We need a floor-standing six-axis robot arm for spray painting. The buyers are furniture, bathroom-ware and metal-goods factories that still paint by hand. A dealer sets it up, and their own fitter looks after it. It's a middle-priced product, so cost counts, but a stopped paint line costs them more. Plan on 300 a year. We're a machine builder with our own machine shop. There's no money for dies at that number, and we can cut gear teeth but not finish them after hardening.

It has to carry 8 kg of gun and fittings, with their centre up to 100 mm ahead of the tool face and 100 mm off its axis. Reach is 2,700 mm from the column's axis to the wrist. I want at least 100 deg/s on the three big axes and 300 on the wrist, 270 degrees of swing at the column, and the gun back within ±0.5 mm each time. The gun has to get inside cabinets and tubs, so over the last metre no limb should be thicker than 150 mm. It must hold its pose when the power drops.

It stands in the booth, in solvent vapour and overspray, and has to be certifiable for that. People wipe it down with solvent. The drives sit in our existing 400 V cabinet outside the booth, and its cables plug in at the back of the base. Clean compressed air is there already. The tool face is ISO 9409-1-31.5-4-M5, and the gun takes six switched air lines in 6 mm tube. The base bolts down with four M20 anchors on a patch of 800 by 700 mm, not counting the cable plugs. Keep the arm under 550 kg, and let a forklift with 100 by 40 mm forks carry it.

# The design

**Vapour, reach and weight**

The vapour decides the body. Flameproof motors would let each joint stand alone, but they are heavy, and this arm needs six of them. I use ordinary 400 V servo motors in rooms held above booth pressure with clean air. An 8 mm tube takes the air to the front of the elbow. It comes back through the conduit, the turret and the column's bore, and leaves at the base, so every room is flushed in turn. Two pressure switches cut the drives below 2 kPa, and a relief valve opens at 8 kPa.

For reach I put the shoulder 200 mm ahead of the column, the elbow 1,000 mm from it, and the wrist 1,510 mm along and 120 mm above the elbow. Stretched out that is 200 + 1,000 + √(1,510² + 120²) = 2,715 mm.

With the gun's centre at its worst place, 299 mm from J4's axis, I estimate the masses as 77 kg for the lower arm, 75 for elbow and forearm, and 5.2 for the moving wrist. At full stretch J2 then holds 9.81 × (77 × 0.35 + 75 × 1.32 + 5.2 × 2.55 + 8 × 2.81) = about 1,590 N m. J3 holds 9.81 × (75 × 0.32 + 5.2 × 1.55 + 8 × 1.81) = about 460 N m.

**Where the wrist motors go**

A 750 W motor with its gearhead is 230 mm long and weighs 5.4 kg. Three of them at the wrist would sit about 1.4 m further out than at the elbow and add 16.1 × 9.81 × 1.4 = 220 N m to J2. That leaves 5 % of its rating. They would also take wires and purge air to the place that gets knocked and sprayed most. So they sit behind a bulkhead in the elbow and drive three nested shafts: tubes of 65 × 2, 45 × 2 and 26 × 2.5 mm. Nothing electric goes past the elbow.

The common wrist rolls, bends and rolls. Its first and last axes line up when the gun points straight along the forearm, which is where a painter wants it. I use pitch, yaw and roll in three right-angled knuckles. Here the axes line up only when the gun points sideways. J2, J3 and J4 are parallel, so the controller still has a closed solution. The price is gears: one mitre pair for J4, two for J5 and three for J6, and the axes are coupled.

The coupling sets the ratios. With J4 and J5 both at 360 deg/s, the J5 motor runs at 720 / 6 × 10 × 80/32 = 3,000 rpm, its rated speed. The J6 motor sees 1,220 deg/s and runs at about 2,800 rpm.

Since teeth stay as they come from hardening, I allow 0.12 mm of backlash in each of the wrist's spur meshes and shim each mitre mesh to 0.1 mm. At the tool face J4 can lose (0.12/64.5 + 0.1/45) × 159 = 0.65 mm in all, and J5 (0.12/60 + 2 × 0.1/33) × 91 = 0.73 mm. J6 can shift a gun centre 100 mm off its axis by (0.12/33 + 3 × 0.1/21) × 100 = 1.8 mm. This is the design's tightest point.

**What each joint has to hold**

| Axis | Steady load | Rated | Peak | Speed |
|---|---|---|---|---|
| J1 | none from weight | 1,150 N m | 2,900 N m | 119 deg/s |
| J2 | 1,590 N m | 1,900 N m | 4,800 N m | 118 deg/s |
| J3 | 460 N m | 770 N m | 1,950 N m | 118 deg/s |
| J4 | 27 N m | 45 N m | 75 N m | 360 deg/s |
| J5 | 18 N m | 30 N m | 50 N m | 360 deg/s |
| J6 | 8 N m | 12 N m | 20 N m | 500 deg/s |

J2 has a 5 kW motor on a 153:1 cycloidal reducer rated at 2,000 N m. The 800 N m size that serves J3 would not hold the arm. A balancer would ease J2, but it is one more moving thing in the overspray, and the drive copes without it. The reducers' own bearings carry the arm.

J1's reducer is hollow, so the harness goes up the middle and only twists, 150 degrees each way over 1.1 m. Its 3 kW motor stands 100 mm beside the axis and drives through a 23:77 gear pair.

**Iron to the elbow, aluminium beyond**

Base, neck ring, turret and lower arm are ductile iron, sand-cast and milled: at 300 a year patterns pay and dies don't. Iron gives stiffness where weight costs little torque. From the elbow outward everything cast is A356.

The forearm is a 6061-T6 tube, 100 mm across with a 4 mm wall. Welding would soften it at the root, where it bends most, so it is bonded 80 mm deep into the root casting and 40 mm into the flare, with a pin at each end. The bond should see under 2 MPa at the drives' peak torque; that is an estimate to be tested.

Turret and elbow each open along one slanting joint under a thin cover. The core comes out there, and so do the motors. FKM bears aromatic thinners but swells in ketones and esters such as acetone and butyl acetate. So the shaft seals have PTFE lips in stainless steel cases, the gaskets are cut from soft expanded PTFE, and the reducers' O-rings wear a jacket of FEP, all at a higher price. A PTFE lip wants more depth than a rubber one: J5's seat is 7 mm deep, but J4 has room for only 5.5 and J6 for only 4. A pressed gasket doesn't spring back, so a new one goes in whenever its cover comes off.

**Running into the stops**

At full speed and stretch I estimate 340 kg m² about the column: 0.5 × 340 × 2.08² = 735 J, or some 820 J with the rotor. A polyurethane pad on each side of a cast anvil takes 900 J in 25 mm and is then replaced. That stops a coasting arm, by under a tenth on an estimate. A motor still pushing at its peak adds 2,900 × 0.025 / 0.174 = 417 J, which is too much: the pads need more stroke or area before release.

The shoulder's buffers are only 12 mm thick. The peak torque plus the weight puts (4,800 + 1,590) / 0.151 = 42 kN on one. Whether pad and cast horn bear that has to be worked out; they don't bear a run-in at full speed. The elbow's stop pins bend in such a crash, and an M8 thread in the head lets the fitter draw them out. Whether they still stop the elbow isn't shown and needs its own sum.

A controller fault could drive the arm through the shoulder's buffers and into someone. Here the design misses a need: J2 must have stops that catch it at full speed and load. Their stroke and strength have to be worked out, and may cost some travel. The model that follows doesn't have these stops, and that holds up its release.

**Putting it together and looking after it**

The base stands on trestles while the turret, with its reducer, is lowered on and screwed from below; then the bottom plate closes it. The lower arm's reducer screws are reached through openings in its outer face. The elbow is built on a bench. The shafts go into the forearm from the front, and their rear bearings and wheels follow. The wrist is built from the tool face inward. The shaft seals' PTFE lips are opened on a mandrel just before their shafts go in. The harness is one piece without splices and goes in before the covers.

The encoder backup cells, a pressure switch and the purge outlet sit on a hatch at the back of the base. It comes 100 mm off on slack leads, with the trunks untouched.

**Check against the brief**

- Payload: met on rated torque at all six axes, at the worst gun position.
- Reach: met, 2,715 mm.
- Speed: met, 118 deg/s on the slowest big axis and 360 on the slowest wrist axis.
- Swing: met, 300 degrees.
- Return within ±0.5 mm: missed at the worst pose if a point is approached from either side. Backlash alone allows ±0.32 mm from J4 and ±0.37 from J5 at the tool face, and ±0.9 from J6 at the gun's centre, before the gearheads. With the gun turned to one side J4 and J5 act along one line, and J4's play also turns J5, so they add up to ±0.82 mm at the tool face and more at the gun. The controller must therefore bring the gun to each point from the same side, which should avoid most of it; to be tested. What the gearheads and big reducers add has to be measured.
- Limbs under 150 mm: met for each limb, 136 mm at the forearm's front flange. But the wrist's knuckles sit side by side and take up about 240 mm across, so a narrow opening needs a trial. Whether the wrist counts as one limb is still to be asked; if it does, this is a miss and the wrist must get slimmer.
- Holding pose: every motor has a spring-applied brake. J2's must hold 1,590 / 153 = 10.4 N m; to be tested.
- Vapour: pressurised and interlocked; certification to be tested.
- Solvent: met by the seals' PTFE and FEP, ketones and esters included; J4's and J6's seals, which must fit seats only 5.5 and 4 mm deep, the conduit and the paint are to be tested. The polyurethane pads and buffers of the stops swell in ketones and esters; whether they still take their blows after much wiping is to be tested.
- Tool face and M20 anchors: met, four M5 on a 31.5 mm circle and four 22 mm holes.
- Cabinet: the motors take 400 V and the sockets are at the back. Whether its drives suit the six motors, and a purge controller fits in, must be compared with its drawings.
- Six air lines: met for number and 6 mm tube. Inside the elbow they narrow to 4 mm tube, so their flow is to be tested.
- Floor patch: met, 714 by 594 mm over the sockets.
- Forks: met, tunnels of 115 by 71 mm.
- Mass: met on the estimate of 455 kg.
- No dies, no tooth finishing: met.
- Cost: not costed; castings and bought units must be priced before release.
- Downtime: not shown; the lives of gears, bearings and seals and the time to swap a motor or the harness must be worked out.

Three weak spots I don't accept: only the controller's limits keep J2 off its buffers at speed, J1's pads are too small for a driven crash, and the conduit bends to only about four diameters of its thickest cable. It needs a wider loop or cables rated for that bend, and its flexing life needs a test. I accept two others. The J6 shaft winds up 0.4 degrees at rated torque. And a J1 crash costs a pad.

design.py (build123d, millimetres) builds the pieces and their assembly, and ends with product, the parts list, where each made piece names the folder of its shop programs. Its other words: bodies: what moves as one, the first standing still; joins: how the copies of a body hold; joints: a tree, each at 0 in the pose drawn; couples: gears, screws, belts and cables; cables: drawn only; order: each copy with the way it comes from, and how far; show: about six seconds of the product at work; stands: false if it is held, hung or bolted down; mounted: what a wall, door or bench holds; yearly: how many are made in a year; spec: the ratings, loads, sizes and flows of such a product; drives: what moves each axis; tools: tool points with their payload; tolerances: datums, sizes and fits that matter, by piece. Part 1 of 5:

FILE: design.py
"""A six-axis spray-painting robot, 8 kg payload, with a purged body and a three-knuckle mitre gear wrist."""
import math
from collections import namedtuple
from functools import cache

from build123d import *


# ---------------------------------------------------------------- axes
J2_X, J2_Z = 200, 585                      # shoulder, from J1 and from the floor
ARM = 1000                                 # J2 to J3
FORE, FORE_Y, FORE_Z = 1510, -87, 120      # J3 to J4, and the forearm's line beside and above J3
J4_TO_J5, J5_TO_J6, J6_TO_TOOL = 125, 130, 91
LEAN, RISE = 30, 16                        # the arm leans back, the forearm points up

ARM_AT = Pos(J2_X, 0, J2_Z) * Rot(0, -LEAN, 0)
ELBOW_AT = ARM_AT * Pos(0, 0, ARM) * Rot(0, LEAN - RISE, 0)
FORE_AT = ELBOW_AT * Pos(0, FORE_Y, FORE_Z)
WRIST1_AT = FORE_AT * Pos(FORE, 0, 0)
WRIST2_AT = WRIST1_AT * Plane((0, J4_TO_J5, 0), (0, 1, 0), (-1, 0, 0)).location
WRIST3_AT = WRIST2_AT * Plane((0, J5_TO_J6, 0), (0, 1, 0), (-1, 0, 0)).location

# ---------------------------------------------------------------- shop sizes
STOCK = 3                                  # machining stock on castings
DRAFT = math.tan(math.radians(1))          # on cast walls
LEAD = 0.5                                 # lead-in chamfer
SLIP, CAST_SLIP = 0.05, 0.2                # a turned and a milled pilot are this much under
K5, H7 = 0.005, 0.015                      # over size: a seat that takes an inner ring, and a bore that slides on a ring or a seat
GASKET = SQUEEZED = 1.7                    # gaskets are cut from soft sheet 2 thick, and drawn as pressed
PITCH = {3: 0.5, 4: 0.7, 5: 0.8, 6: 1, 8: 1.25, 10: 1.5, 12: 1.75, 9.7: 0.907, 16: 1.5, 16.7: 1.337, 36: 1.5}
CORE = {3: 2.5, 4: 3.3, 5: 4.2, 6: 5, 8: 6.8, 10: 8.5, 12: 10.2, 9.7: 8.8, 16: 14.5, 16.7: 15.25, 36: 34.5}
G1_8, G3_8 = 9.7, 16.7                     # pipe threads
GREASE_WAY, PORT_DEPTH = 7, 10             # the drilled way behind a grease port, and the port's thread
KEY, KEY_DEPTH, KEYSEAT_LONG = 4, 2.5, 22   # DIN 6885 B, two to a gear, in seats that run out at the tip
MARK = 20, 4                               # a zero mark; at zero a 4 mm key drops into both marks of an axis
DOWEL, SMALL_DOWEL, SHEAR_DOWEL = (6, 20), (3, 10), (12, 40)
SHEAR_HOLE, SHEAR_PRESS = SHEAR_DOWEL[1] / 2 + 2, 0.015   # ISO 8734, m6 in H7
KEYWAY = {4: 1.8, 5: 2.3, 6: 2.8, 10: 3.3}  # DIN 6885: depth in the hub, by width
CLEAR = {3: 3.4, 4: 4.5, 5: 5.5, 6: 6.6, 8: 9, 10: 11, 12: 13.5}
COUNTERBORE = {3: 6.5, 4: 8, 5: 10, 6: 11, 8: 15, 10: 18, 12: 20}
X, Y, Z = Vector(1, 0, 0), Vector(0, 1, 0), Vector(0, 0, 1)
UP, DOWN = (Align.CENTER, Align.CENTER, Align.MIN), (Align.CENTER, Align.CENTER, Align.MAX)
CENTRE = ((0, 0),)

# Machined features. Each lies on a face whose normal points at the tool.
Holes = namedtuple("Holes", "face at d depth kind head sunk", defaults=("through", 0, 0))
Seat = namedtuple("Seat", "face d depth cored fit at", defaults=(0, False, CENTRE))
Flat = namedtuple("Flat", "face x0 x1 y0 y1 stock", defaults=(STOCK + 1,))
Spigot = namedtuple("Spigot", "face d depth outer")
Pocket = namedtuple("Pocket", "face long wide depth corner")
Groove = namedtuple("Groove", "face d wide outer")
Turned = namedtuple("Turned", "outside inside top", defaults=((), 0))     # (diameter, length) steps from the top down


def sin(a):
    return math.sin(math.radians(a))


def cos(a):
    return math.cos(math.radians(a))


def face(normal, x=0, y=0, z=0):
    return Plane((x, y, z), Y if abs(normal.X) > 0.99 else X, normal)


def polar(r, *angles):
    return tuple((r * cos(a), r * sin(a)) for a in angles)


def ring(d, count, first=0):
    return polar(d / 2, *(first + 360 * k / count for k in range(count)))


def grid(xs, ys):
    return tuple((x, y) for x in xs for y in ys)


def mirrored(at):
    """The same places, on the face that lies against this one."""
    return tuple((x, -y) for x, y in at)


def tapped(on, at, size, depth, through=False):
    return Holes(on, at, size, depth, "tapped through" if through else "tapped")


def clearance(on, at, size, depth, sunk=0):
    return Holes(on, at, CLEAR[size], depth, "through", COUNTERBORE[size] if sunk else 0, sunk)


def facing(on, d, cored=0, at=CENTRE, stock=STOCK + 1):
    return Seat(on.offset(stock), d, stock, cored, False, at)


def dowel_hole(on, at, dowel=DOWEL):
    """The hole that a dowel is pressed into."""
    return Holes(on, at, dowel[0], dowel[1] / 2, "reamed")


def slip_hole(on, at, dowel=DOWEL, depth=12):
    """The hole of the piece that slides onto a dowel."""
    return Holes(on, at, dowel[0] + 0.02, depth, "reamed")


def between(screws, count=1):
    """Where a reducer's dowel lies on its ring of screws; the reducer has a second hole opposite."""
    return ring(2 * math.hypot(*screws[0]), count, 270)


def grease_port(on, depth, at=CENTRE, kind="through"):
    return [Holes(on, at, GREASE_WAY, depth, kind), tapped(on, at, G1_8, PORT_DEPTH)]


def radial(on, r, angle, z=0):
    """The face that looks outward from the axis of another."""
    out = on.x_dir * cos(angle) + on.y_dir * sin(angle)
    return Plane(on.offset(z).origin + out * r, on.z_dir, out)


def mark(on, r, angle, depth=3):
    """A zero mark in a face, from radius r outward."""
    middle = radial(on, r + MARK[0] / 2, angle)
    return Pocket(Plane(middle.origin, middle.z_dir, on.z_dir), *MARK, depth, MARK[1] / 2)


def notch(on, r, z):
    """The zero mark in the rim of a flange, on +x."""
    return Pocket(radial(on, r, 0, z), *MARK, 1.5, MARK[1] / 2)


def revolved(points):
    """A solid of revolution about Z from (radius, z) corners."""
    return Solid.revolve(Face(Wire.make_polygon([(r, 0, z) for r, z in points])), 360, Axis.Z)


def rod(on, d, z0, z1, d1=None):
    """A cylinder or cone along the normal of a face."""
    return on.location * revolved([(0, z0), (d / 2, z0), ((d1 or d) / 2, z1), (0, z1)])


def slab(on, z0, z1, size=3000):
    return Solid.make_box(size, size, z1 - z0, Plane(on.from_local_coords((-size / 2, -size / 2, z0)), on.x_dir, on.z_dir))


def block(on, x, y, z0, z1, r=4, draft=2):
    """A drafted pad with round corners; x and y are (from, to) at its root."""
    def section(z):
        t = abs(z - z0) * draft * DRAFT
        rim = Wire.make_polygon([(x[0] + t, y[0] + t, z), (x[1] - t, y[0] + t, z), (x[1] - t, y[1] - t, z), (x[0] + t, y[1] - t, z)])
        return on.location * Face(rim).fillet_2d(r, rim.vertices()).outer_wire()
    return Solid.make_loft([section(z0), section(z1)], True)


def belt(on, circles):
    """The outline that a taut band takes round circles (x, y, r), listed anticlockwise."""
    ways = [math.degrees(math.atan2(b[1] - a[1], b[0] - a[0]) - math.acos((a[2] - b[2]) / math.dist(a[:2], b[:2])))
            for a, b in zip(circles, circles[1:] + circles[:1])]
    spot = lambda c, a: on.from_local_coords((c[0] + c[2] * cos(a), c[1] + c[2] * sin(a)))
    edges = []
    for k, c in enumerate(circles):
        a, b = ways[k - 1], ways[k]
        edges += [Edge.make_three_point_arc(spot(c, a), spot(c, a + (b - a) % 360 / 2), spot(c, b)),
                  Edge.make_line(spot(c, b), spot(circles[(k + 1) % len(circles)], b))]
    return Wire(edges)


def pocket_room(f):
    with BuildPart(mode=Mode.PRIVATE) as room:
        with BuildSketch(Plane.XY.offset(-f.depth)):
            if f.wide > 2 * f.corner:
                RectangleRounded(f.long, f.wide, f.corner)
            else:
                SlotOverall(f.long, f.wide)
        extrude(amount=f.depth + 1)
    return room.part.solid()


def cutter(f):
    """The room that one feature takes out, about its own origin."""
    if isinstance(f, Flat):
        return Solid.make_box(f.x1 - f.x0, f.y1 - f.y0, f.stock, Plane((f.x0, f.y0, 0)))
    if isinstance(f, Pocket):
        return pocket_room(f)
    r = f.d / 2
    if isinstance(f, Groove):
        return revolved([(r, 0), (f.outer / 2, 0), (f.outer / 2, f.wide), (r, f.wide)])
    if isinstance(f, Spigot):
        return revolved([(r - LEAD, 0), (f.outer / 2, 0), (f.outer / 2, -f.depth), (r, -f.depth), (r, -LEAD)])
    if isinstance(f, Seat):
        mouth = [(r + LEAD, 0), (r, -LEAD)] if f.fit else [(r, 0)]
        return revolved([(0, 0), *mouth, (r, -f.depth), (0, -f.depth)])
    if f.kind == "tapped":
        core, end = CORE[f.d] / 2, f.depth + 2 * PITCH[f.d]
        return revolved([(0, 1), (r, 1), (r, -f.depth), (core, -f.depth), (core, -end), (0, -end)])
    mouth = [(0, 0), (f.head / 2, 0), (f.head / 2, -f.sunk), (r, -f.sunk)] if f.head else [(0, 1), (r, 1)]
    return revolved([*mouth, (r, -f.depth), (0, -f.depth - 0.3 * f.d * (f.kind == "blind"))])


def machine(*features):
    """Cuts the features from the part that is being built."""
    for f in features:
        with Locations(f.face), Locations(*getattr(f, "at", CENTRE)):
            add(cutter(f), mode=Mode.SUBTRACT)


def length(steps):
    return sum(step[1] for step in steps)


def flank(steps, top, way):
    """The corners (radius, z) of one side of a turned piece; way is 1 outside, -1 inside. Proud edges are chamfered."""
    points, z = [], top
    for k, (d, long) in enumerate(steps):
        r = d / 2
        drops = [way * (d - steps[i][0]) / 2 if 0 <= i < len(steps) else 9 for i in (k - 1, k + 1)]
        c0, c1 = (min(LEAD, drop / 4, long / 3) if drop > 0.1 and d else 0 for drop in drops)
        points += [(r - way * c0, z), (r, z - c0)] if c0 else [(r, z)]
        z -= long
        points += [(r, z + c1), (r - way * c1, z)] if c1 else [(r, z)]
    return points


def outline(t):
    """The outer and the inner flank of a turned piece, each from the top down."""
    return flank(t.outside, t.top, 1), flank(t.inside or [(0, length(t.outside))], t.top, -1)


def turn(t):
    """Revolves a turned piece in the part that is being built."""
    outer, inner = outline(t)
    with BuildSketch(Plane.XZ, mode=Mode.PRIVATE) as section:
        Polygon(*outer, *inner[::-1], align=None)
    revolve(Plane.XZ * section.sketch_local, Axis.Z)


# ---------------------------------------------------------------- end stop of J1
# A cast anvil carries a polyurethane pad on each flank. A run-in at full speed (820 J, with the rotor)
# crushes the pad by its stroke at under 75 kN, and the pad is then replaced.
PAD_SIDE, PAD_LONG, PAD_STROKE, PAD_GRIP = 40, 50, 25, 14
Stop = namedtuple("Stop", "on spread r striker")                                    # at half stroke a striker so wide lies at the angle spread, square on its pad at radius r


def pad_seats(s):
    """The anvil's two flanks, each about the middle of its pad."""
    back = s.striker / 2 + PAD_LONG - PAD_STROKE / 2
    ways = [(radial(s.on, 0, side * s.spread).z_dir, radial(s.on, 0, side * (s.spread + 90)).z_dir) for side in (1, -1)]
    return [Plane(s.on.origin + out * s.r - across * back, out, across + s.on.z_dir * DRAFT) for out, across in ways]


def pad_holes(s):
    return [tapped(on, CENTRE, 6, 13) for on in pad_seats(s)]


def anvil(s, root, stock=0):
    """A drafted wedge that rises from so far below the middle of its pads."""
    def section(z):
        near, far = z * DRAFT - PAD_SIDE / 2 - 2, PAD_SIDE / 2 + 3 - 2 * z * DRAFT
        left, right = ([on.from_local_coords((x, z / on.y_dir.dot(s.on.z_dir))) for x in (near, far)] for on in pad_seats(s))
        rim = Wire.make_polygon([*left, *right[::-1]])
        return Face(rim).fillet_2d(2, rim.vertices()).outer_wire()
    return Solid.make_loft([section(-root), section(PAD_SIDE / 2 + stock)], True)


# ---------------------------------------------------------------- base
PLATE_T, FOOT_T = 30, 28
PLATE = [(258, 80), (302, 138), (302, 208), (216, 297), (-216, 297), (-302, 208), (-302, 150), (-256, 150)]     # one side
ANCHOR_AT, JACK_AT, LOCATOR_AT = (216, 205), (240, 235), (254, 202)
CONE_D, CONE_TOP, DECK_D, DECK_Z, BASE_WALL = 484, 140, 394, 180, 12
FORK_TOP, FORK_X, FORK_Y = 130, (152, 100), (150, 292)
TUNNEL_Y, TUNNEL_Z = (165, 280), (48, 119)
DUCT_X, DUCT_Y, DUCT_TOP = -260, 120, 150
CHEEK_X, CHEEK_Y, CHEEK_TOP = (-255, -212), 136, 135
DUCT_WAY = (-92, 92), (48, 122)
DECK_BORE, SUMP_D, SUMP_RECESS, SUMP_DEPTH = 310, 270, 330, 10
DECK_RING, SUMP_RING = ring(364, 10, 18), ring(300, 8, 22.5)
DECK_DOWEL = ring(364, 1, 180)                                                      # under the J1 anvil, whose blow it takes
SILL_X, SILL_Y, SILL_Z = (-246, -180), 122, 18                                      # a pocket in the sole cores out the duct's thick sill
BOX_SCREWS = grid((-105, 105), (-40, -135))
FOUR = grid((1, -1), (1, -1))
FLOOR, SUMP, DECK, DUCT = face(-Z), face(-Z, z=SUMP_DEPTH), face(Z, z=DECK_Z), face(-X, x=DUCT_X)
ANCHOR_HOLES = [Holes(FLOOR, [(i * x, j * y) for i, j in FOUR], d, PLATE_T)
                for (x, y), d in ((ANCHOR_AT, 22), (JACK_AT, 18), (LOCATOR_AT, 16))]      # for M20, M16 and a locating pin
BASE_CUTS = dict(
    recess=[Seat(FLOOR.offset(STOCK), SUMP_RECESS, SUMP_DEPTH + STOCK, SUMP_D), tapped(SUMP, SUMP_RING, 6, 13)],
    sole=[Flat(FLOOR, -308, 308, -303, 303)],
    top=[facing(DECK, DECK_D + 8, DECK_BORE - 2 * STOCK), Seat(DECK, DECK_BORE, 10, DECK_BORE - 2 * STOCK, True),
         facing(face(Z, z=FOOT_T), 130, at=[(i * JACK_AT[0], j * JACK_AT[1]) for i, j in FOUR]), tapped(DECK, DECK_RING, 8, 18), dowel_hole(DECK, DECK_DOWEL, SHEAR_DOWEL)],
    duct=[Flat(DUCT, -128, 128, -155, -15, STOCK + 2), tapped(DUCT, BOX_SCREWS, 8, 14)])


@cache
def base_shell():
    with BuildPart() as shell:
        with BuildSketch(Plane.XY.offset(-STOCK)) as plate:
            Polygon(*PLATE, *((x, -y) for x, y in PLATE[::-1]), align=None)
            fillet(plate.vertices(), 20)
        extrude(amount=PLATE_T + STOCK, taper=2)
        add(revolved([(0, 10), (CONE_D / 2, 10), (CONE_D / 2 - 1, PLATE_T + 2), (DECK_D / 2 + 2, CONE_TOP), (DECK_D / 2, DECK_Z + STOCK), (0, DECK_Z + STOCK)]))
        with BuildPart(mode=Mode.PRIVATE) as fork:
            for z, half, edge in ((PLATE_T - 5, FORK_X[0], FORK_Y[1] + 2), (FORK_TOP, FORK_X[1], FORK_Y[1] - 1)):
                with BuildSketch(Plane.XY.offset(z)), Locations((0, FORK_Y[0])):
                    RectangleRounded(2 * half, edge - FORK_Y[0], 10, align=(Align.CENTER, Align.MIN))
            loft(ruled=True)
            fillet(fork.faces().sort_by(Axis.Z)[-1].edges(), 5)
        add([fork.part, fork.part.rotate(Axis.Z, 180)])
        add(block(face(Z), (DUCT_X - STOCK - 1, -120), (-DUCT_Y - 3, DUCT_Y + 3), PLATE_T - 8, DUCT_TOP, 6, 1))
        add(block(face(Z), CHEEK_X, (-CHEEK_Y, CHEEK_Y), PLATE_T - 8, CHEEK_TOP, 6, 1))
    return shell.part


@cache
def base_room():
    """The cable room under the deck, with its way to the entry box, and the two fork tunnels."""
    with BuildPart() as room:
        r = DECK_BORE / 2 - STOCK
        add(revolved([(0, PLATE_T), (CONE_D / 2 - BASE_WALL - 2, PLATE_T), (DECK_D / 2 - BASE_WALL, CONE_TOP), (r, CONE_TOP + 14), (0, CONE_TOP + 14)]))
        Box(600, 2 * (TUNNEL_Y[0] - BASE_WALL), 600, mode=Mode.INTERSECT)
        add([rod(Plane.XY, 2 * r, CONE_TOP, DECK_Z + STOCK + 1), rod(Plane.XY, SUMP_D, -STOCK - 1, PLATE_T + 1)])
        add([block(face(X), *DUCT_WAY, DUCT_X - 8, -120, 15, 1), block(face(Z), SILL_X, (-SILL_Y, SILL_Y), -STOCK - 1, SILL_Z, 12, 5)])
        for side in (1, -1):
            add(block(face(X), sorted(side * y for y in TUNNEL_Y), TUNNEL_Z, -185, 185, 6, 0))
    return room.part


def make_base():
    with BuildPart() as base:
        add(base_shell())
        add(base_room(), mode=Mode.SUBTRACT)
        machine(*sum(BASE_CUTS.values(), []), *ANCHOR_HOLES)
    return base.part


# ---------------------------------------------------------------- entry box
BOX_X, BOX_Y, BOX_Z, BOX_WALL, BOX_RIM = -376, 145, (10, 168), 6, 18
BOX_BACK = face(-X, x=BOX_X)
BOX_FLOOR = 10
BOX_LID_RING = grid((-135, -45, 45, 135), (-BOX_Z[0] - 10, -BOX_Z[1] + 10))
GRIP_Z, GRIP_PITCH = 85, 210                                                        # the cable clamp across the duct
BOX_INSIDE, GRIP_SCREWS = DUCT.offset(BOX_FLOOR), grid((-GRIP_PITCH / 2, GRIP_PITCH / 2), (-GRIP_Z,))
BOX_CUTS = dict(
    back=[Flat(BOX_BACK, -150, 150, -172, -6), tapped(BOX_BACK, BOX_LID_RING, 5, 10.5),
          facing(BOX_INSIDE, 18, at=BOX_SCREWS + GRIP_SCREWS, stock=STOCK), clearance(BOX_INSIDE, BOX_SCREWS, 8, BOX_FLOOR + STOCK)],
    front=[Flat(face(X, x=DUCT_X), -150, 150, 6, 172), tapped(face(X, x=DUCT_X), mirrored(GRIP_SCREWS), 5, BOX_FLOOR, True)])


@cache
def box_shell():
    with BuildPart() as shell:
        add(block(face(X), (-BOX_Y - 1, BOX_Y + 1), (BOX_Z[0] - 1, BOX_Z[1] + 1), BOX_X - STOCK, DUCT_X + STOCK, 8, 1))
        chamfer(shell.faces().sort_by(Axis.X)[-1].edges(), 7)
    return shell.part


@cache
def box_room():
    with BuildPart() as room:
        inset = lambda t: ((-BOX_Y + t, BOX_Y - t), (BOX_Z[0] + t, BOX_Z[1] - t))
        add(block(face(X), *inset(BOX_WALL - 1), BOX_X + 17, DUCT_X - BOX_FLOOR - 2, 6, 1))
        add(block(face(X), *inset(BOX_RIM), BOX_X - STOCK - 1, BOX_X + 20, 6, 0))
        add(block(face(X), *DUCT_WAY, DUCT_X - 20, DUCT_X + STOCK + 1, 15, 0))
    return room.part


def make_entry_box():
    with BuildPart() as box:
        add(box_shell())
        add(box_room(), mode=Mode.SUBTRACT)
        machine(*sum(BOX_CUTS.values(), []))
    return box.part


# ---------------------------------------------------------------- neck ring, which carries the J1 reducer
NECK_FLANGE_Z, NECK_TOP, NECK_UNDER = 191, 216, 196
NECK_CONE = (336, 252)
J1_OUT_D, J1_OUT_Z, J1_OUT_RING = 190, 212, ring(150, 12, 15)
SLEEVE_D, SLEEVE_BORE, SLEEVE_RING = 60, 52, ring(78, 4, 45)
STRIKER_BAR, ANVIL_FOOT_Z = 30, 238
J1_STOP = Stop(face(Z, z=261).rotated((0, 0, 180)), 23, 174, STRIKER_BAR)
ZERO_SCREWS = grid((-8, 8), (-152,))
J1_DRAIN, J1_DRAIN_R = face(Y, 0, 160, 205), 86                                     # lets the old grease out of the J1 reducer
NECK, NECK_BELOW, J1_OUT = face(Z, z=NECK_TOP), face(-Z, z=NECK_UNDER), face(Z, z=J1_OUT_Z)
NECK_SPIGOT = face(-Z, z=DECK_Z - 8)
DECK_HOLES = clearance(face(Z, z=NECK_FLANGE_Z - 1), DECK_RING, 8, 14)
J1_OUT_HOLES = clearance(NECK_BELOW, J1_OUT_RING, 10, 17)
NECK_CUTS = dict(
    spigot=[facing(NECK_SPIGOT, DECK_BORE + 10, 280), Spigot(NECK_SPIGOT, DECK_BORE - CAST_SLIP, 8, DECK_D + 22), slip_hole(face(-Z, z=DECK_Z), DECK_DOWEL, SHEAR_DOWEL, SHEAR_HOLE)],
    under=[facing(NECK_BELOW, 184, 54), Seat(NECK_BELOW, SLEEVE_D, 17, 54, True), J1_OUT_HOLES, tapped(NECK_BELOW, SLEEVE_RING, 5, 11.5)],
    top=[facing(NECK, NECK_CONE[1] + 4, SLEEVE_D), Seat(NECK, J1_OUT_D, NECK_TOP - J1_OUT_Z, SLEEVE_D, True), facing(DECK_HOLES.face, 16, at=DECK_RING), DECK_HOLES,
         dowel_hole(J1_OUT, between(J1_OUT_RING)), Holes(J1_OUT, polar(J1_DRAIN_R, 90), GREASE_WAY, J1_OUT_Z - J1_DRAIN.origin.Z),
         Flat(NECK, -28, 28, -174, -112), tapped(NECK, ZERO_SCREWS, 5, 11), Flat(J1_STOP.on.offset(PAD_SIDE / 2), 152, 208, -38, 38)])
NECK_HOLES = *grease_port(J1_DRAIN, J1_DRAIN.origin.Y - J1_DRAIN_R + 4, kind="blind"), *pad_holes(J1_STOP)


@cache
def neck_shell():
    r, spigot, low, top = DECK_D / 2, DECK_BORE / 2 + STOCK, NECK_SPIGOT.origin.Z - STOCK, NECK_TOP + STOCK
    with BuildPart() as shell:
        add(revolved([(27, NECK_UNDER - STOCK), (90, NECK_UNDER - STOCK), (112, NECK_UNDER + 2), (132, NECK_UNDER - 4), (143, low), (spigot - 0.5, low),
                      (spigot, DECK_Z - STOCK), (r, DECK_Z - STOCK), (r - 0.3, NECK_FLANGE_Z - 1), (r - 1.3, NECK_FLANGE_Z),
                      (NECK_CONE[0] / 2, NECK_FLANGE_Z), (NECK_CONE[1] / 2 - 5, top), (27.5, top)]))
        add([block(face(Z), (-177, -132), (-49, 49), NECK_FLANGE_Z - 2, ANVIL_FOOT_Z, 12, 1), anvil(J1_STOP, J1_STOP.on.origin.Z - DECK_Z + STOCK, STOCK)])
        add(block(face(Z), (-14, 14), (120, J1_DRAIN.origin.Y + 0.3), NECK_FLANGE_Z - 2, NECK_TOP - 1, 4, 1))
        add(block(face(Z), (-19, 19), (-164, -120), NECK_FLANGE_Z - 2, top))
    return shell.part


def make_neck_ring():
    with BuildPart() as neck:
        add(neck_shell())
        machine(*sum(NECK_CUTS.values(), []), *NECK_HOLES)
    return neck.part


# ---------------------------------------------------------------- turret and shoulder cover
TURRET_R, TURRET_BACK, TURRET_UNDER, TURRET_NEAR, TURRET_FAR, TURRET_WALL = 144, -103, 360, -208, 186, 10
COLLAR_D, COLLAR_Z, NECK_D = 312, (283, 297), 300
Facet = namedtuple("Facet", "angle reach sweep")                                    # which way it looks from J2, how far from it at y = 0, and how it rises toward the arm
CHIN, CHIN_CORNER = (Facet(-42, 143, 0), Facet(-64, 173, 0), Facet(-53, 259, 38)), (190, 44)
J2_BOSS_D, J2_SEAT, J2_MOTOR_Y = 278, -250, -172
COVER_INSET, COVER_WALL, COVER_FLANGE, COVER_FAR, RIM = 17, 5, 5, 148, 16
COVER_TAPER = 0.11
SPLIT_Y = -36                                                                       # where the 45 degree joint face crosses J2
TURRET_SPLIT = Plane((J2_X, SPLIT_Y, J2_Z), X, (0, 1, 1))
TURRET_RIM_RING = [(x, -z / cos(45)) for x, z in
                   (*grid((-260, -140, -20), (132,)), *polar(133, 40, -5), *grid((-293,), (50, -50, -150)), *grid((-230, -90), (-200,)))]
J1_CASE_D, J1_CASE_Z, J1_CASE_RING = 256, 220, ring(224, 14)
J1_MOTOR_AT, J1_MOTOR_Z, CHAMBER_D, CHAMBER_Z = (0, -100), 378, 264, (310, 349)
J2_CASE_D, J2_CASE_DEPTH, J2_CASE_RING = 216, 50, ring(242, 16, 11.25)              # the reducer's seat
# A lug behind the arm meets a buffer on one of two small horns, 2 degrees beyond each limit. They bear the drive's peak torque and the arm's weight.
Horn = namedtuple("Horn", "angle side tail")                                        # side: the flank that wears the buffer; tail: the radius at which it runs into the turret
HORNS = Horn(-61, 1, 143), Horn(148, -1, 168)
HORN_R, HORN_THICK, HORN_HEEL, HORN_Z = (137, 165), 22, 34, (-62, 32, 62)           # z: its tail, neck and tip, from the J2 boss
J2_BUFFER, J2_BUFFER_GRIP, J2_STROKE = (26, 12), 4, 5
PORT_AT, PORT_D, PORT_THREAD = (88, 432), 62, 36                                    # conduit port
VALVE_AT, VALVE_Z, VALVE_BODY = (124, 136), 364, (40, 60)
STRIKER_FOOT, STRIKER_REACH, STRIKER_HIGH = (129, 150), 196, 40
STRIKER_SCREWS = polar(sum(STRIKER_FOOT) / 2, 10, -10)                              # two hardened dowels take the blow; their holes are reamed through both pieces
STRIKER_DOWELS = polar(sum(STRIKER_FOOT) / 2, 18, -18)
STRIKER_REAM = SHEAR_DOWEL[0] - 0.02, SHEAR_DOWEL[1]                                # P7, so that they can't drop out
ZERO_BLOCK, ZERO_BLOCK_R, ZERO_BLOCK_SCREWS = (32, 12, 38), 135.5, grid((-10, 10), (0,))
POINTER_SCREWS = grid((-11, 11), (0,))
TURRET_CLAMP_AT, TURRET_CLAMP_PITCH = (2, 88), 86                                   # holds the harness on the floor
TURRET_CLAMP_SCREWS = [(TURRET_CLAMP_AT[0], TURRET_CLAMP_AT[1] + side * TURRET_CLAMP_PITCH / 2) for side in (-1, 1)]
COLLAR, J2_FACE = face(-Z, z=COLLAR_Z[0]), face(-Y, J2_X, J2_SEAT, J2_Z)
J1_PAD, J2_PAD = face(Z, *J1_MOTOR_AT, J1_MOTOR_Z), face(Y, J2_X, J2_MOTOR_Y, J2_Z)
PORT = face(-Y, PORT_AT[0], -232, PORT_AT[1])
TURRET_FLOOR = face(Z, z=J1_MOTOR_Z)
J2_MARK, VALVE_PORT = face(Z, J2_X, -232, J2_Z + 146), face(-Z, *VALVE_AT, VALVE_Z)
ZERO_BLOCK_SEAT, HORNS_ON = face(-Z, 0, -ZERO_BLOCK_R, COLLAR_Z[0]), [J2_FACE.rotated((0, -h.angle, 0)) for h in HORNS]
BUFFER_SEATS = [Plane(on.from_local_coords((sum(HORN_R) / 2, h.side * HORN_THICK / 2, sum(HORN_Z[1:]) / 2)), on.x_dir, on.y_dir * h.side + on.z_dir * DRAFT) for h, on in zip(HORNS, HORNS_ON)]
J2_PLUG_ANGLE, J2_PLUG_Y = 35, -191
J2_PLUG = radial(J2_FACE, 140.6, J2_PLUG_ANGLE, J2_SEAT - J2_PLUG_Y)                # greases the J2 reducer from the motor's side
J1_PLUG = face(-X, -NECK_D / 2, 0, 325)                                             # greases the J1 gears
TURRET_CUTS = dict(
    under=[facing(COLLAR, COLLAR_D + 6, J1_OUT_D - 2 * STOCK, stock=STOCK + 4), Seat(COLLAR, J1_OUT_D, 28, J1_OUT_D - 2 * STOCK, True),
           tapped(COLLAR, J1_CASE_RING, 10, 19.5), dowel_hole(COLLAR, between(J1_CASE_RING)), tapped(ZERO_BLOCK_SEAT, ZERO_BLOCK_SCREWS, 4, 11),
           tapped(COLLAR, STRIKER_SCREWS, 8, 18), dowel_hole(COLLAR, STRIKER_DOWELS, STRIKER_REAM),
           facing(VALVE_PORT, 26, stock=STOCK), tapped(VALVE_PORT, CENTRE, G3_8, 15, True)],
    shoulder=[facing(J2_FACE, J2_BOSS_D - 6, J2_CASE_D - 2 * STOCK), Seat(J2_FACE, J2_CASE_D, J2_CASE_DEPTH + 1, J2_CASE_D - 2 * STOCK, True),
              tapped(J2_FACE, J2_CASE_RING, 10, 22), dowel_hole(J2_FACE, between(J2_CASE_RING)),
              facing(PORT, PORT_D + 4), tapped(PORT, CENTRE, PORT_THREAD, 35, True)],
    j2_motor=[facing(J2_PAD, 232, 108), Seat(J2_PAD, 114.3, 30, 108, True)],
    floor=[Seat(TURRET_FLOOR, 75, 16, 66, True), facing(TURRET_FLOOR, 24, at=TURRET_CLAMP_SCREWS), tapped(TURRET_FLOOR, TURRET_CLAMP_SCREWS, 5, 10),
           Flat(J2_MARK, -28, 28, -20, 36, 2), tapped(J2_MARK, POINTER_SCREWS, 4, 8.5)],
    rim=[Flat(TURRET_SPLIT, -310, 150, -215, 320), tapped(TURRET_SPLIT, TURRET_RIM_RING, 5, 10.5)])
J1_MOTOR_CUTS = Flat(J1_PAD, -68, 68, -68, 68), Seat(J1_PAD, 110, 5)                # the pilot's bore stays within the floor
TURRET_HOLES = (tapped(J1_PAD, ring(145, 4, 45), 8, 30, True), tapped(J2_PAD, ring(200, 4, 45), 12, 15),
                tapped(J1_PLUG, CENTRE, G1_8, 20, True), *grease_port(J2_PLUG, 85), *(tapped(on, CENTRE, 5, 10) for on in BUFFER_SEATS))


def turret_body(inset, levels, taper=0):
    """The turret's drum and faceted chin, drafted both ways from y = 0. levels: (y, further inset). taper draws its nose back toward +y."""
    def section(y, more):
        t, top, back, (chin, round_it) = inset + more + abs(y) * DRAFT, J2_Z + TURRET_R, taper * max(y, 0), CHIN_CORNER
        corners = [(J2_X - back, J2_Z, TURRET_R), (TURRET_BACK + 36, top - 36, 36), (TURRET_BACK + 36, TURRET_UNDER + 36, 36), (chin - back, TURRET_UNDER + round_it, round_it)]
        return belt(face(-Y, y=y), [(x, z, r - t) for x, z, r in corners])
    with BuildPart(mode=Mode.PRIVATE) as body:
        add(Solid.make_loft([section(*level) for level in levels], True))
        for f in CHIN:
            out = Vector(cos(f.angle), 0, sin(f.angle))
            for lean in [-sin(f.sweep)] if f.sweep else [-DRAFT, DRAFT + taper * out.X]:
                add(slab(Plane(Vector(J2_X, 0, J2_Z) + out * (f.reach - inset), out.cross(Y), out + Y * lean), 0, 200), mode=Mode.SUBTRACT)
    return body.part.solid()


def horn(h, on):
    """A square head on a buttress, with a tail that runs back into the turret."""
    def section(z, r0, r1, back):
        flank = HORN_THICK / 2 + (sum(HORN_Z[1:]) / 2 - z) * DRAFT
        rim = Wire.make_polygon([on.from_local_coords((r, h.side * y, z)) for r, y in ((r0, flank), (r1, flank), (r1, -back), (r0, -back))])
        return Face(rim).fillet_2d(2, rim.vertices()).outer_wire()
    (tail, neck, tip), (inner, outer), half = HORN_Z, HORN_R, HORN_THICK / 2
    return [Solid.make_loft([section(tip, inner + 0.5, outer - 0.5, half), section(neck, inner, outer, half + 1), section(-6, inner - 0.6, outer + 1, HORN_HEEL)], True),
            Solid.make_loft([section(-6, inner - 14, outer + 1, HORN_HEEL), section(tail, inner - 15, h.tail, HORN_HEEL + 1)], True)]


@cache
def turret_drum():
    return turret_body(0, [(TURRET_NEAR, 4), (TURRET_NEAR + 4, 0), (0, 0), (TURRET_FAR, 0)])


@cache
def turret_shell():
    with BuildPart() as shell:
        add(turret_drum())
        low, (r, collar) = COLLAR_Z[0] - STOCK, (NECK_D / 2, COLLAR_D / 2)
        with BuildPart(mode=Mode.PRIVATE) as neck:
            add(revolved([(0, low - 4), (collar, low - 4), (collar, COLLAR_Z[1] - 4), (r, COLLAR_Z[1]), (r, J1_MOTOR_Z), (0, J1_MOTOR_Z)]))
            with BuildSketch(Plane.YZ):
                Polygon((-170, low), (0, low - 170 * DRAFT), (170, low), (170, low - 9), (-170, low - 9), align=None)
            extrude(amount=170, both=True, mode=Mode.SUBTRACT)
        add(neck.part)
        add(J2_FACE.location * revolved([(0, -60), (J2_BOSS_D / 2, -60), (J2_BOSS_D / 2 - 1, -5), (J2_BOSS_D / 2 - 6, STOCK), (0, STOCK)]))
        for h, on in zip(HORNS, HORNS_ON):
            add(horn(h, on))
        add(rod(PORT, PORT_D + 2, -28, STOCK, PORT_D))
        add(block(J2_FACE, (-20, 20), (125, 147.5), -46, -2, 3, 1))
    return shell.part


@cache
def turret_room():
    """The purged room, open through the joint face, with the J1 gear chamber and the reducer's bore."""
    with BuildPart() as room:
        add(turret_body(TURRET_WALL, [(TURRET_NEAR + TURRET_WALL, 4), (TURRET_NEAR + TURRET_WALL + 4, 0), (0, 0), (TURRET_FAR - 12, 0)]))
        add(slab(TURRET_SPLIT, -RIM, 500), mode=Mode.SUBTRACT)
        add(turret_body(COVER_INSET + COVER_WALL, [(TURRET_NEAR + 16, 0), (0, 0), (COVER_FAR - COVER_WALL, 0)], COVER_TAPER))
        add([rod(J2_PAD, 250, -40, -12), rod(J2_PAD, 226, -14, STOCK), block(J1_PAD, (-66, 66), (-66, 66), -20, STOCK, 14, 0),
             rod(TURRET_FLOOR, 96, -20, 0), rod(VALVE_PORT, 30, -15, 0), *(rod(face(Z, x, y, J1_MOTOR_Z), 22, -20, STOCK) for x, y in TURRET_CLAMP_SCREWS)], mode=Mode.SUBTRACT)
        add(block(J2_PAD.rotated((0, -J2_PLUG_ANGLE, 0)), (100, 140), (-11, 11), -40, -7), mode=Mode.SUBTRACT)
        add([rod(J2_FACE, J2_CASE_D - 2 * STOCK, -J2_CASE_DEPTH - 2, STOCK + 1), rod(J2_PAD, 108, -36, 10),
             rod(J1_PAD, 104, -7, 10), rod(J1_PAD, 60, -35, 0), rod(TURRET_FLOOR, 66, -35, 10),
             rod(Plane.XY, J1_OUT_D - 2 * STOCK, COLLAR_Z[0] - 10, CHAMBER_Z[0] + 1), rod(Plane.XY, CHAMBER_D, *CHAMBER_Z)])
    return room.part


def make_turret():
    with BuildPart() as turret:
        add(turret_shell())
        add(slab(TURRET_SPLIT, STOCK, 600), mode=Mode.SUBTRACT)
        add(turret_room(), mode=Mode.SUBTRACT)
        machine(*sum(TURRET_CUTS.values(), []), *J1_MOTOR_CUTS, *TURRET_HOLES)
    return turret.part


def shoulder_hood(inset, far):
    return turret_body(inset, [(TURRET_NEAR + 2, 0), (0, 0), (far - 4, 0), (far, 3)], COVER_TAPER)


def cover(hood, room, flange, split, stock):
    """A hood with a flange on its joint face, in the part that is being built."""
    add(hood & slab(split, SQUEEZED + 1, 600))
    add(flange & slab(split, SQUEEZED - stock, SQUEEZED + COVER_FLANGE))
    add(room, mode=Mode.SUBTRACT)


SHOULDER_COVER_HOLES = clearance(TURRET_SPLIT.offset(SQUEEZED + COVER_FLANGE), TURRET_RIM_RING, 5, COVER_FLANGE + STOCK)


def make_shoulder_cover(stock=0):
    with BuildPart() as hood:
        cover(shoulder_hood(COVER_INSET, COVER_FAR), shoulder_hood(COVER_INSET + COVER_WALL, COVER_FAR - COVER_WALL), turret_drum(), TURRET_SPLIT, stock)
        if not stock:
            machine(SHOULDER_COVER_HOLES)
    return hood.part


# ---------------------------------------------------------------- lower arm (origin on J2, z along the arm)
ARM_R, ARM_WAIST_R, ARM_BACK, ARM_WALL = (126, 90), 3800, -330, 10
ARM_BOW = [(-135, -346), (-30, -394), (60, -421), (150, -436), (260, -443), (500, -445), (760, -440), (860, -426), (930, -406), (1000, -380), (1100, -338)]   # z, y of the outer face
ARM_WINDOWS = (221, 817)
HUB_Y = (-284, -300)
J2_OUT_D, J2_OUT_Y, J2_OUT_RING = 190, -278, ring(150, 12, 15)
J3_OUT_D, J3_OUT_Y, J3_OUT_RING = 130, -294, ring(104, 10)
CAP_D, CAP_Y, CAP_T, HUB_SEAT = (208, 150), (-319, -327), 3, (-305, -315)
ARM_PADS, ARM_PAD_Y = (250, 772), (-448, -444)
ARM_MARK, ARM_RIB = 90, (10, 12)
LUG_ANGLE, LUG_SPREAD, LUG_R = 81, 19, (112, 167)                                   # at half stroke each flank lies square on its buffer
ELBOW_LUGS = (20, 80)
STOP_D, STOP_SUNK, BUFFER = 28, 28, (44, 28)                                        # a J3 stop pin is pressed into its bore and wears a buffer
J3_STOP_R, J3_STOP_ANGLES = 120, (-84, 200)                                         # one pin for each lug of the elbow
J3_STOPS = polar(J3_STOP_R, *(-a for a in J3_STOP_ANGLES))
POST_Z, POST_SCREWS = (-50, 0), grid((-9, 9), (0,))
CAP_SCREWS = [[(x, y + z) for x, y in POST_SCREWS] for z in POST_Z]
DRAIN = ((34, 0),)                                                                  # lets the old grease out of a reducer, under the hub's cap
HUBS = [face(-Y, 0, 0, z) for z in (0, ARM)]
HUB_FACES = [face(Y, 0, J2_OUT_Y, 0), face(Y, 0, J3_OUT_Y, ARM)]
ARM_STOP = face(Y, 0, HUB_Y[1] - 3, ARM)
HUB_SCREWS = [(J2_OUT_RING, 12), (J3_OUT_RING, 10)]
CAP_SEATS = [hub.offset(-y) for hub, y in zip(HUBS, CAP_Y)]
HUB_HOLES = [clearance(on.offset(3 + STOCK), at, size, on.origin.Y - cap + 10) for on, (at, size), cap in zip(HUB_FACES, HUB_SCREWS, CAP_Y)]
HUB_CUTS = [[facing(on.offset(3), d + 22), Seat(on.offset(3), d, 3, 0, True), dowel_hole(on, between(at))]
            for on, d, (at, _) in zip(HUB_FACES, (J2_OUT_D, J3_OUT_D), HUB_SCREWS)]
ARM_CUTS = dict(
    j2_seat=[*HUB_CUTS[0], mark(face(Y, y=HUB_Y[0]), 128, -ARM_MARK)],
    j3_seat=[*HUB_CUTS[1], mark(face(Y, 0, HUB_Y[1], ARM), 77, -ELBOW_LUGS[0], 5), facing(ARM_STOP, 54, at=J3_STOPS), Seat(ARM_STOP, STOP_D, STOP_SUNK, 0, True, J3_STOPS)],
    shoulder=[facing(CAP_SEATS[0], CAP_D[0] + 2, stock=24)],
    elbow=[facing(CAP_SEATS[1], CAP_D[1] + 2, stock=24), *(Flat(face(-Y, 0, y, z), -45, 45, -18, 18) for z, y in zip(ARM_PADS, ARM_PAD_Y))],
    holes=[*(cut for on, hub, (at, size), seat, post in zip(CAP_SEATS, HUB_FACES, HUB_SCREWS, HUB_SEAT, CAP_SCREWS) for cut in (
               Seat(on, COUNTERBORE[size], seat - on.origin.Y, at=at), tapped(on, post, 6, 12), *grease_port(on, hub.origin.Y - on.origin.Y, DRAIN))),
           *(tapped(face(-Y, 0, y, z), grid((-16, 16), (0,)), 6, 8) for z, y in zip(ARM_PADS, ARM_PAD_Y))])


def arm_plan(y, inset):
    """The arm seen along J2: two hubs joined by hollow flanks."""
    t = inset + (ARM_BACK - y) * 1.5 * DRAFT
    a, b = (r + ARM_WAIST_R for r in ARM_R)
    cz = (a * a - b * b + ARM * ARM) / (2 * ARM)
    cx = math.sqrt(a * a - cz * cz)
    r0, r1, waist = ARM_R[0] - t, ARM_R[1] - t, cx - ARM_WAIST_R - t
    low, high = (lambda s: (s * cx * r0 / a, y, cz * r0 / a)), (lambda s: (s * cx * r1 / b, y, ARM + (cz - ARM) * r1 / b))
    return Wire([Edge.make_three_point_arc(low(-1), (0, y, -r0), low(1)), Edge.make_three_point_arc(low(1), (waist, y, cz), high(1)),
                 Edge.make_three_point_arc(high(1), (0, y, ARM + r1), high(-1)), Edge.make_three_point_arc(high(-1), (-waist, y, cz), low(-1))])


def arm_body(inset, y0, y1=-470):
    return Solid.make_loft([arm_plan(y0, inset), arm_plan(y1, inset)], True)


def beyond_bow(inset):
    bow = [Vector(-200, y + inset, z) for z, y in ARM_BOW]
    rest = [bow[-1], Vector(-200, -600, bow[-1].Z), Vector(-200, -600, bow[0].Z), bow[0]]
    return Solid.extrude(Face(Wire([Edge.make_spline(bow), *(Edge.make_line(p, q) for p, q in zip(rest, rest[1:]))])), X * 400)


def arm_lug():
    """The wedge behind the arm that meets the J2 buffers."""
    def section(y):
        t = (y - ARM_BACK) * DRAFT
        back = HORN_THICK / 2 + J2_BUFFER[1] - J2_STROKE / 2 + t
        left, right = ([face(-Y, y=y).rotated((0, -LUG_ANGLE - side * LUG_SPREAD, 0)).from_local_coords((r, -side * back)) for r in (LUG_R[0], LUG_R[1] - t)] for side in (1, -1))
        rim = Wire.make_polygon([*left, *right[::-1]])
        return Face(rim).fillet_2d(3, rim.vertices()).outer_wire()
    return Solid.make_loft([section(ARM_BACK), section(HUB_Y[0])], True)


@cache
def arm_shell():
    with BuildPart() as shell:
        add(arm_body(0, ARM_BACK))
        add(beyond_bow(0), mode=Mode.SUBTRACT)
        fillet([e for e in shell.edges() if e.bounding_box().max.Y < ARM_BACK - 5], 5)
        for on, r, hub, d in zip(HUB_FACES, ARM_R, HUB_Y, (J2_OUT_D, J3_OUT_D)):
            y = on.origin.Y
            add(on.location * revolved([(0, ARM_BACK - y - 2), (r - 1, ARM_BACK - y - 2), (r - 2, hub - y - 2), (r - 4, hub - y), (d / 2 + 8, hub - y), (d / 2 + 7, 3 + STOCK), (0, 3 + STOCK)]))
        add(arm_lug())
        back = ARM_BACK - ARM_STOP.origin.Y
        for angle in J3_STOP_ANGLES:
            ear = ARM_STOP.rotated((0, -angle, 0))
            add([block(ear, (70, J3_STOP_R + 4), (-23, 23), back, -5), rod(ear.shift_origin(ear.from_local_coords((J3_STOP_R, 0))), 51, back, STOCK, 49)])
        for z, y in zip(ARM_PADS, ARM_PAD_Y):
            add(block(face(-Y, 0, y, z), (-40, 40), (-15, 15), -9, 2, 13, 5))
    return shell.part


@cache
def arm_windows():
    """The two openings in the outer face, carried on outward."""
    with BuildPart() as windows:
        add(arm_body(ARM_WALL + 1, ARM_BACK - ARM_WALL))
        add(block(face(-Y), (-150, 150), ARM_WINDOWS, -ARM_BACK, -ARM_BACK + 150, 4, -1.5), mode=Mode.SUBTRACT)
        fillet([e for e in windows.edges() if e.bounding_box().size.Y > 100 and ARM_WINDOWS[0] - 10 < e.center().Z < ARM_WINDOWS[1] + 10], 42)
    return windows.part


@cache
def arm_room():
    with BuildPart() as room:
        add(arm_body(ARM_WALL, ARM_BACK - ARM_WALL))
        add(beyond_bow(ARM_WALL), mode=Mode.SUBTRACT)
        add(arm_windows())
        add(block(HUBS[0], (-ARM_RIB[0] / 2, ARM_RIB[0] / 2), (CAP_D[0] / 2 + 4, ARM - CAP_D[1] / 2 - 4), -ARM_BACK, -ARM_BACK + ARM_WALL + ARM_RIB[1], 3), mode=Mode.SUBTRACT)
        for hub, d, y in zip(HUBS, CAP_D, CAP_Y):
            add(rod(hub, d - 2 * STOCK, -y + STOCK, -ARM_BACK + 20))
    return room.part


def make_lower_arm():
    with BuildPart() as arm:
        add(arm_shell())
        add(arm_room(), mode=Mode.SUBTRACT)
        machine(*HUB_HOLES, *sum(ARM_CUTS.values(), []))
    return arm.part


# ---------------------------------------------------------------- elbow housing and cover (origin on J3, x along the forearm)
ELBOW_HALF, ELBOW_BLEND, ELBOW_FRONT, ELBOW_FRONT_Z = 160, 56, 305, (11, 230)
ELBOW_R, ELBOW_HEEL, ELBOW_WALL = 119, (-58, 176, 76), 9
ELBOW_NEAR = FORE_Y - ELBOW_HALF
ELBOW_SPLIT = Plane((272, FORE_Y + ELBOW_HALF, 0), (cos(35), sin(35), 0), (-sin(35), cos(35), 0))
ELBOW_INSET, BELLY_X, BELLY_R, BELLY_STEP = 18, 72, 24, 1                           # the cover's belly runs forward from a knee, a step above the housing's underside
J3_BOSS_D, J3_SEAT, J3_MOTOR_Y = 196, -268, -201
J3_CASE_D, J3_CASE_DEPTH, J3_CASE_RING = 156, 42, ring(175, 16, 11.25)              # the reducer's seat
LUG_HIGH, J3_POINTER_R, J3_POINTER_SCREWS = 30, 123, grid((-7, 7), (0,))
ROOT_X, ROOT_D, ROOT_PILOT, ROOT_RING = 318, 186, 134, ring(152, 8, 22.5)
BULKHEAD_X, ROOT_DOWELS = 285, polar(76, 0, 135)                                    # dowels centre the forearm and the gear case on each other

NOSE_LUG = (80, 99), (-9, 9)
CASE_SCREWS, CASE_DOWELS = grid((-72, 72), (-56, 56)), ((-54, -60), (54, 60))
TOP_SLOPE, UNDER_SLOPE = 3.5, 25.5
LID_X, LID_Y, LID_T = 50, 76, 3                                                     # half sizes
LID_RING = grid((-42, 0, 42), (-68, 68)) + grid((-42, 42), (0,))
STRIP_X, STRIP_Y = (-278, -100), (-102, -78)
CROSS_X, CROSS_Y = (-88, -64), (-102, 40)
MANIFOLD_AT, MANIFOLD_PITCH = (158, 22), 80
MANIFOLD_SCREWS = grid((-MANIFOLD_PITCH / 2, MANIFOLD_PITCH / 2), (0,))
FITTING_ROW = grid((0,), [-21 * k for k in range(6)])
VENT_AT, VENT_BOSS = (-36, -42), 16                                                 # the pressure switch stands inside, its breather outside
ELBOW_CLAMP, ELBOW_CLAMP_PITCH = Plane((-51, -215, 155), (-1, 0, 1), Y), 66         # the seat of the harness clamp
ELBOW_CLAMP_SCREWS = grid((-ELBOW_CLAMP_PITCH / 2, ELBOW_CLAMP_PITCH / 2), (0,))
J3_FACE, J3_PAD = face(-Y, y=J3_SEAT), face(Y, y=J3_MOTOR_Y)
NOSE, BULKHEAD = face(X, ROOT_X, FORE_Y, FORE_Z), face(-X, BULKHEAD_X, FORE_Y, FORE_Z)
ELBOW_PORT = face(-Y, 14, -274, 187)
LID = Plane((238, FORE_Y, 235.5), (cos(TOP_SLOPE), 0, -sin(TOP_SLOPE)), (sin(TOP_SLOPE), 0, cos(TOP_SLOPE)))
MANIFOLD_PAD = face(Y, MANIFOLD_AT[0], ELBOW_NEAR + 22, MANIFOLD_AT[1])
UNDERSIDE = Plane((135, -189, -67.5), (cos(UNDER_SLOPE), 0, sin(UNDER_SLOPE)), (sin(UNDER_SLOPE), 0, -cos(UNDER_SLOPE))).offset(-2)
TEST_PORT, (EXHAUST, VENT) = face(-Y, 178, ELBOW_NEAR + 1.5, 116), (UNDERSIDE.shift_origin(UNDERSIDE.from_local_coords(at)) for at in ((120, -105), VENT_AT))
J3_PLUG_ANGLE, J3_PLUG_Y = 250, -217
J3_PLUG = radial(J3_FACE, 115.7, J3_PLUG_ANGLE, J3_SEAT - J3_PLUG_Y)                # greases the J3 reducer from the motor's side
J3_MARK = Plane(radial(J3_FACE, J3_POINTER_R, ELBOW_LUGS[0], LUG_HIGH).origin, (sin(ELBOW_LUGS[0]), 0, -cos(ELBOW_LUGS[0])), -Y)
ELBOW_RIM_RING = [(-342, 111), (-456, 42), (-472, -61), (-483, -165), (-426, -239), (-270, -236), (-113, -227), (-14, -158), (-14, -88), (-22, -30)]
STRIP_HOLES = tapped(LID.offset(1), grid((STRIP_X[0] + 14, STRIP_X[1] - 14), (sum(STRIP_Y) / 2,)) + grid((sum(CROSS_X) / 2,), (CROSS_Y[0] + 14, CROSS_Y[1] - 14)), 6, 15, True)
ELBOW_CUTS = dict(
    joint=[facing(J3_FACE, J3_BOSS_D + 1, J3_CASE_D - 2 * STOCK), Seat(J3_FACE, J3_CASE_D, J3_CASE_DEPTH + 1, J3_CASE_D - 2 * STOCK, True),
           tapped(J3_FACE, J3_CASE_RING, 8, 18), dowel_hole(J3_FACE, between(J3_CASE_RING)), facing(ELBOW_PORT, PORT_D + 8), tapped(ELBOW_PORT, CENTRE, PORT_THREAD, 48, True),
           facing(J3_MARK, 70), tapped(J3_MARK, J3_POINTER_SCREWS, 4, 8.5), facing(TEST_PORT, 16, stock=2), tapped(TEST_PORT, CENTRE, G1_8, 13, True)],
    motor=[facing(J3_PAD, 172, 104), Seat(J3_PAD, 110, 27, 104, True), tapped(J3_PAD, ring(145, 4, 45), 8, 15),
           facing(MANIFOLD_PAD, 24, at=MANIFOLD_SCREWS), tapped(MANIFOLD_PAD, MANIFOLD_SCREWS, 5, 12),
           facing(ELBOW_CLAMP, 24, at=ELBOW_CLAMP_SCREWS), tapped(ELBOW_CLAMP, ELBOW_CLAMP_SCREWS, 5, 10)],
    nose=[facing(NOSE, ROOT_D + 16, ROOT_PILOT - 2 * STOCK), Seat(NOSE, ROOT_PILOT, 37, ROOT_PILOT - 2 * STOCK, True), tapped(NOSE, ROOT_RING, 10, 22), dowel_hole(NOSE, ROOT_DOWELS)],
    bulkhead=[Flat(BULKHEAD, -82, 82, -74, 74), tapped(BULKHEAD, CASE_SCREWS, 6, 12), dowel_hole(BULKHEAD, CASE_DOWELS)],
    top=[Flat(LID, -LID_X - 6, LID_X + 6, -LID_Y - 6, LID_Y + 6), tapped(LID, LID_RING, 5, 15, True),
         STRIP_HOLES],
    rim=[Flat(ELBOW_SPLIT, -505, 15, -255, 125), tapped(ELBOW_SPLIT, ELBOW_RIM_RING, 5, 10.5)],
    underside=[cut for on, at, wall in ((UNDERSIDE, FITTING_ROW, 13), (EXHAUST, CENTRE, 13), (VENT, CENTRE, VENT_BOSS))
               for cut in (facing(on, 17, at=at), tapped(on, at, G1_8, wall, True))])
ELBOW_HOLES = grease_port(J3_PLUG, 62)
ELBOW_COVER_HOLES = clearance(ELBOW_SPLIT.offset(SQUEEZED + COVER_FLANGE), ELBOW_RIM_RING, 5, COVER_FLANGE + STOCK)


def elbow_section(y, inset, turned, front, taper, belly):
    """The housing's side outline at y, or with belly the cover's. turned: how far the blend to the side face has come in, 0 to 1."""
    t = inset + abs(y - FORE_Y) * DRAFT
    x, (low, high), (hx, hz, hr) = (front or ELBOW_FRONT - t) - 8, ELBOW_FRONT_Z, ELBOW_HEEL
    corner = (ELBOW_BLEND - inset) * turned
    under = [(x, low + 5 + 1.1 * t + corner, 8)]
    if belly:
        deep = t - ELBOW_INSET + BELLY_STEP
        above = lambda x, r: (x * sin(UNDER_SLOPE) + r - ELBOW_R) / cos(UNDER_SLOPE)
        under = [(BELLY_X, above(BELLY_X, BELLY_R), BELLY_R - deep - 4 * turned), (x, above(x, 8 + deep) + corner, 8)]
    return belt(face(-Y, y=y), [(0, 0, ELBOW_R - t - taper * turned), *under, (x, high - 8 - t - corner, 8), (hx, hz, hr - t - taper * turned)])


@cache
def elbow_body(inset, front=0, taper=9, belly=False):
    with BuildPart() as body:
        for side in (-1, 1):
            flank_y = lambda a: FORE_Y + side * (ELBOW_HALF - ELBOW_BLEND + (ELBOW_BLEND - inset) * sin(a))
            add(Solid.make_loft([elbow_section(y, inset, 0, front, taper, belly) for y in (FORE_Y, flank_y(0))], True))
            add(Solid.make_loft([elbow_section(flank_y(a), inset, 1 - cos(a), front, taper, belly) for a in (0, 16, 32, 48, 64, 80)]))
    return body.part
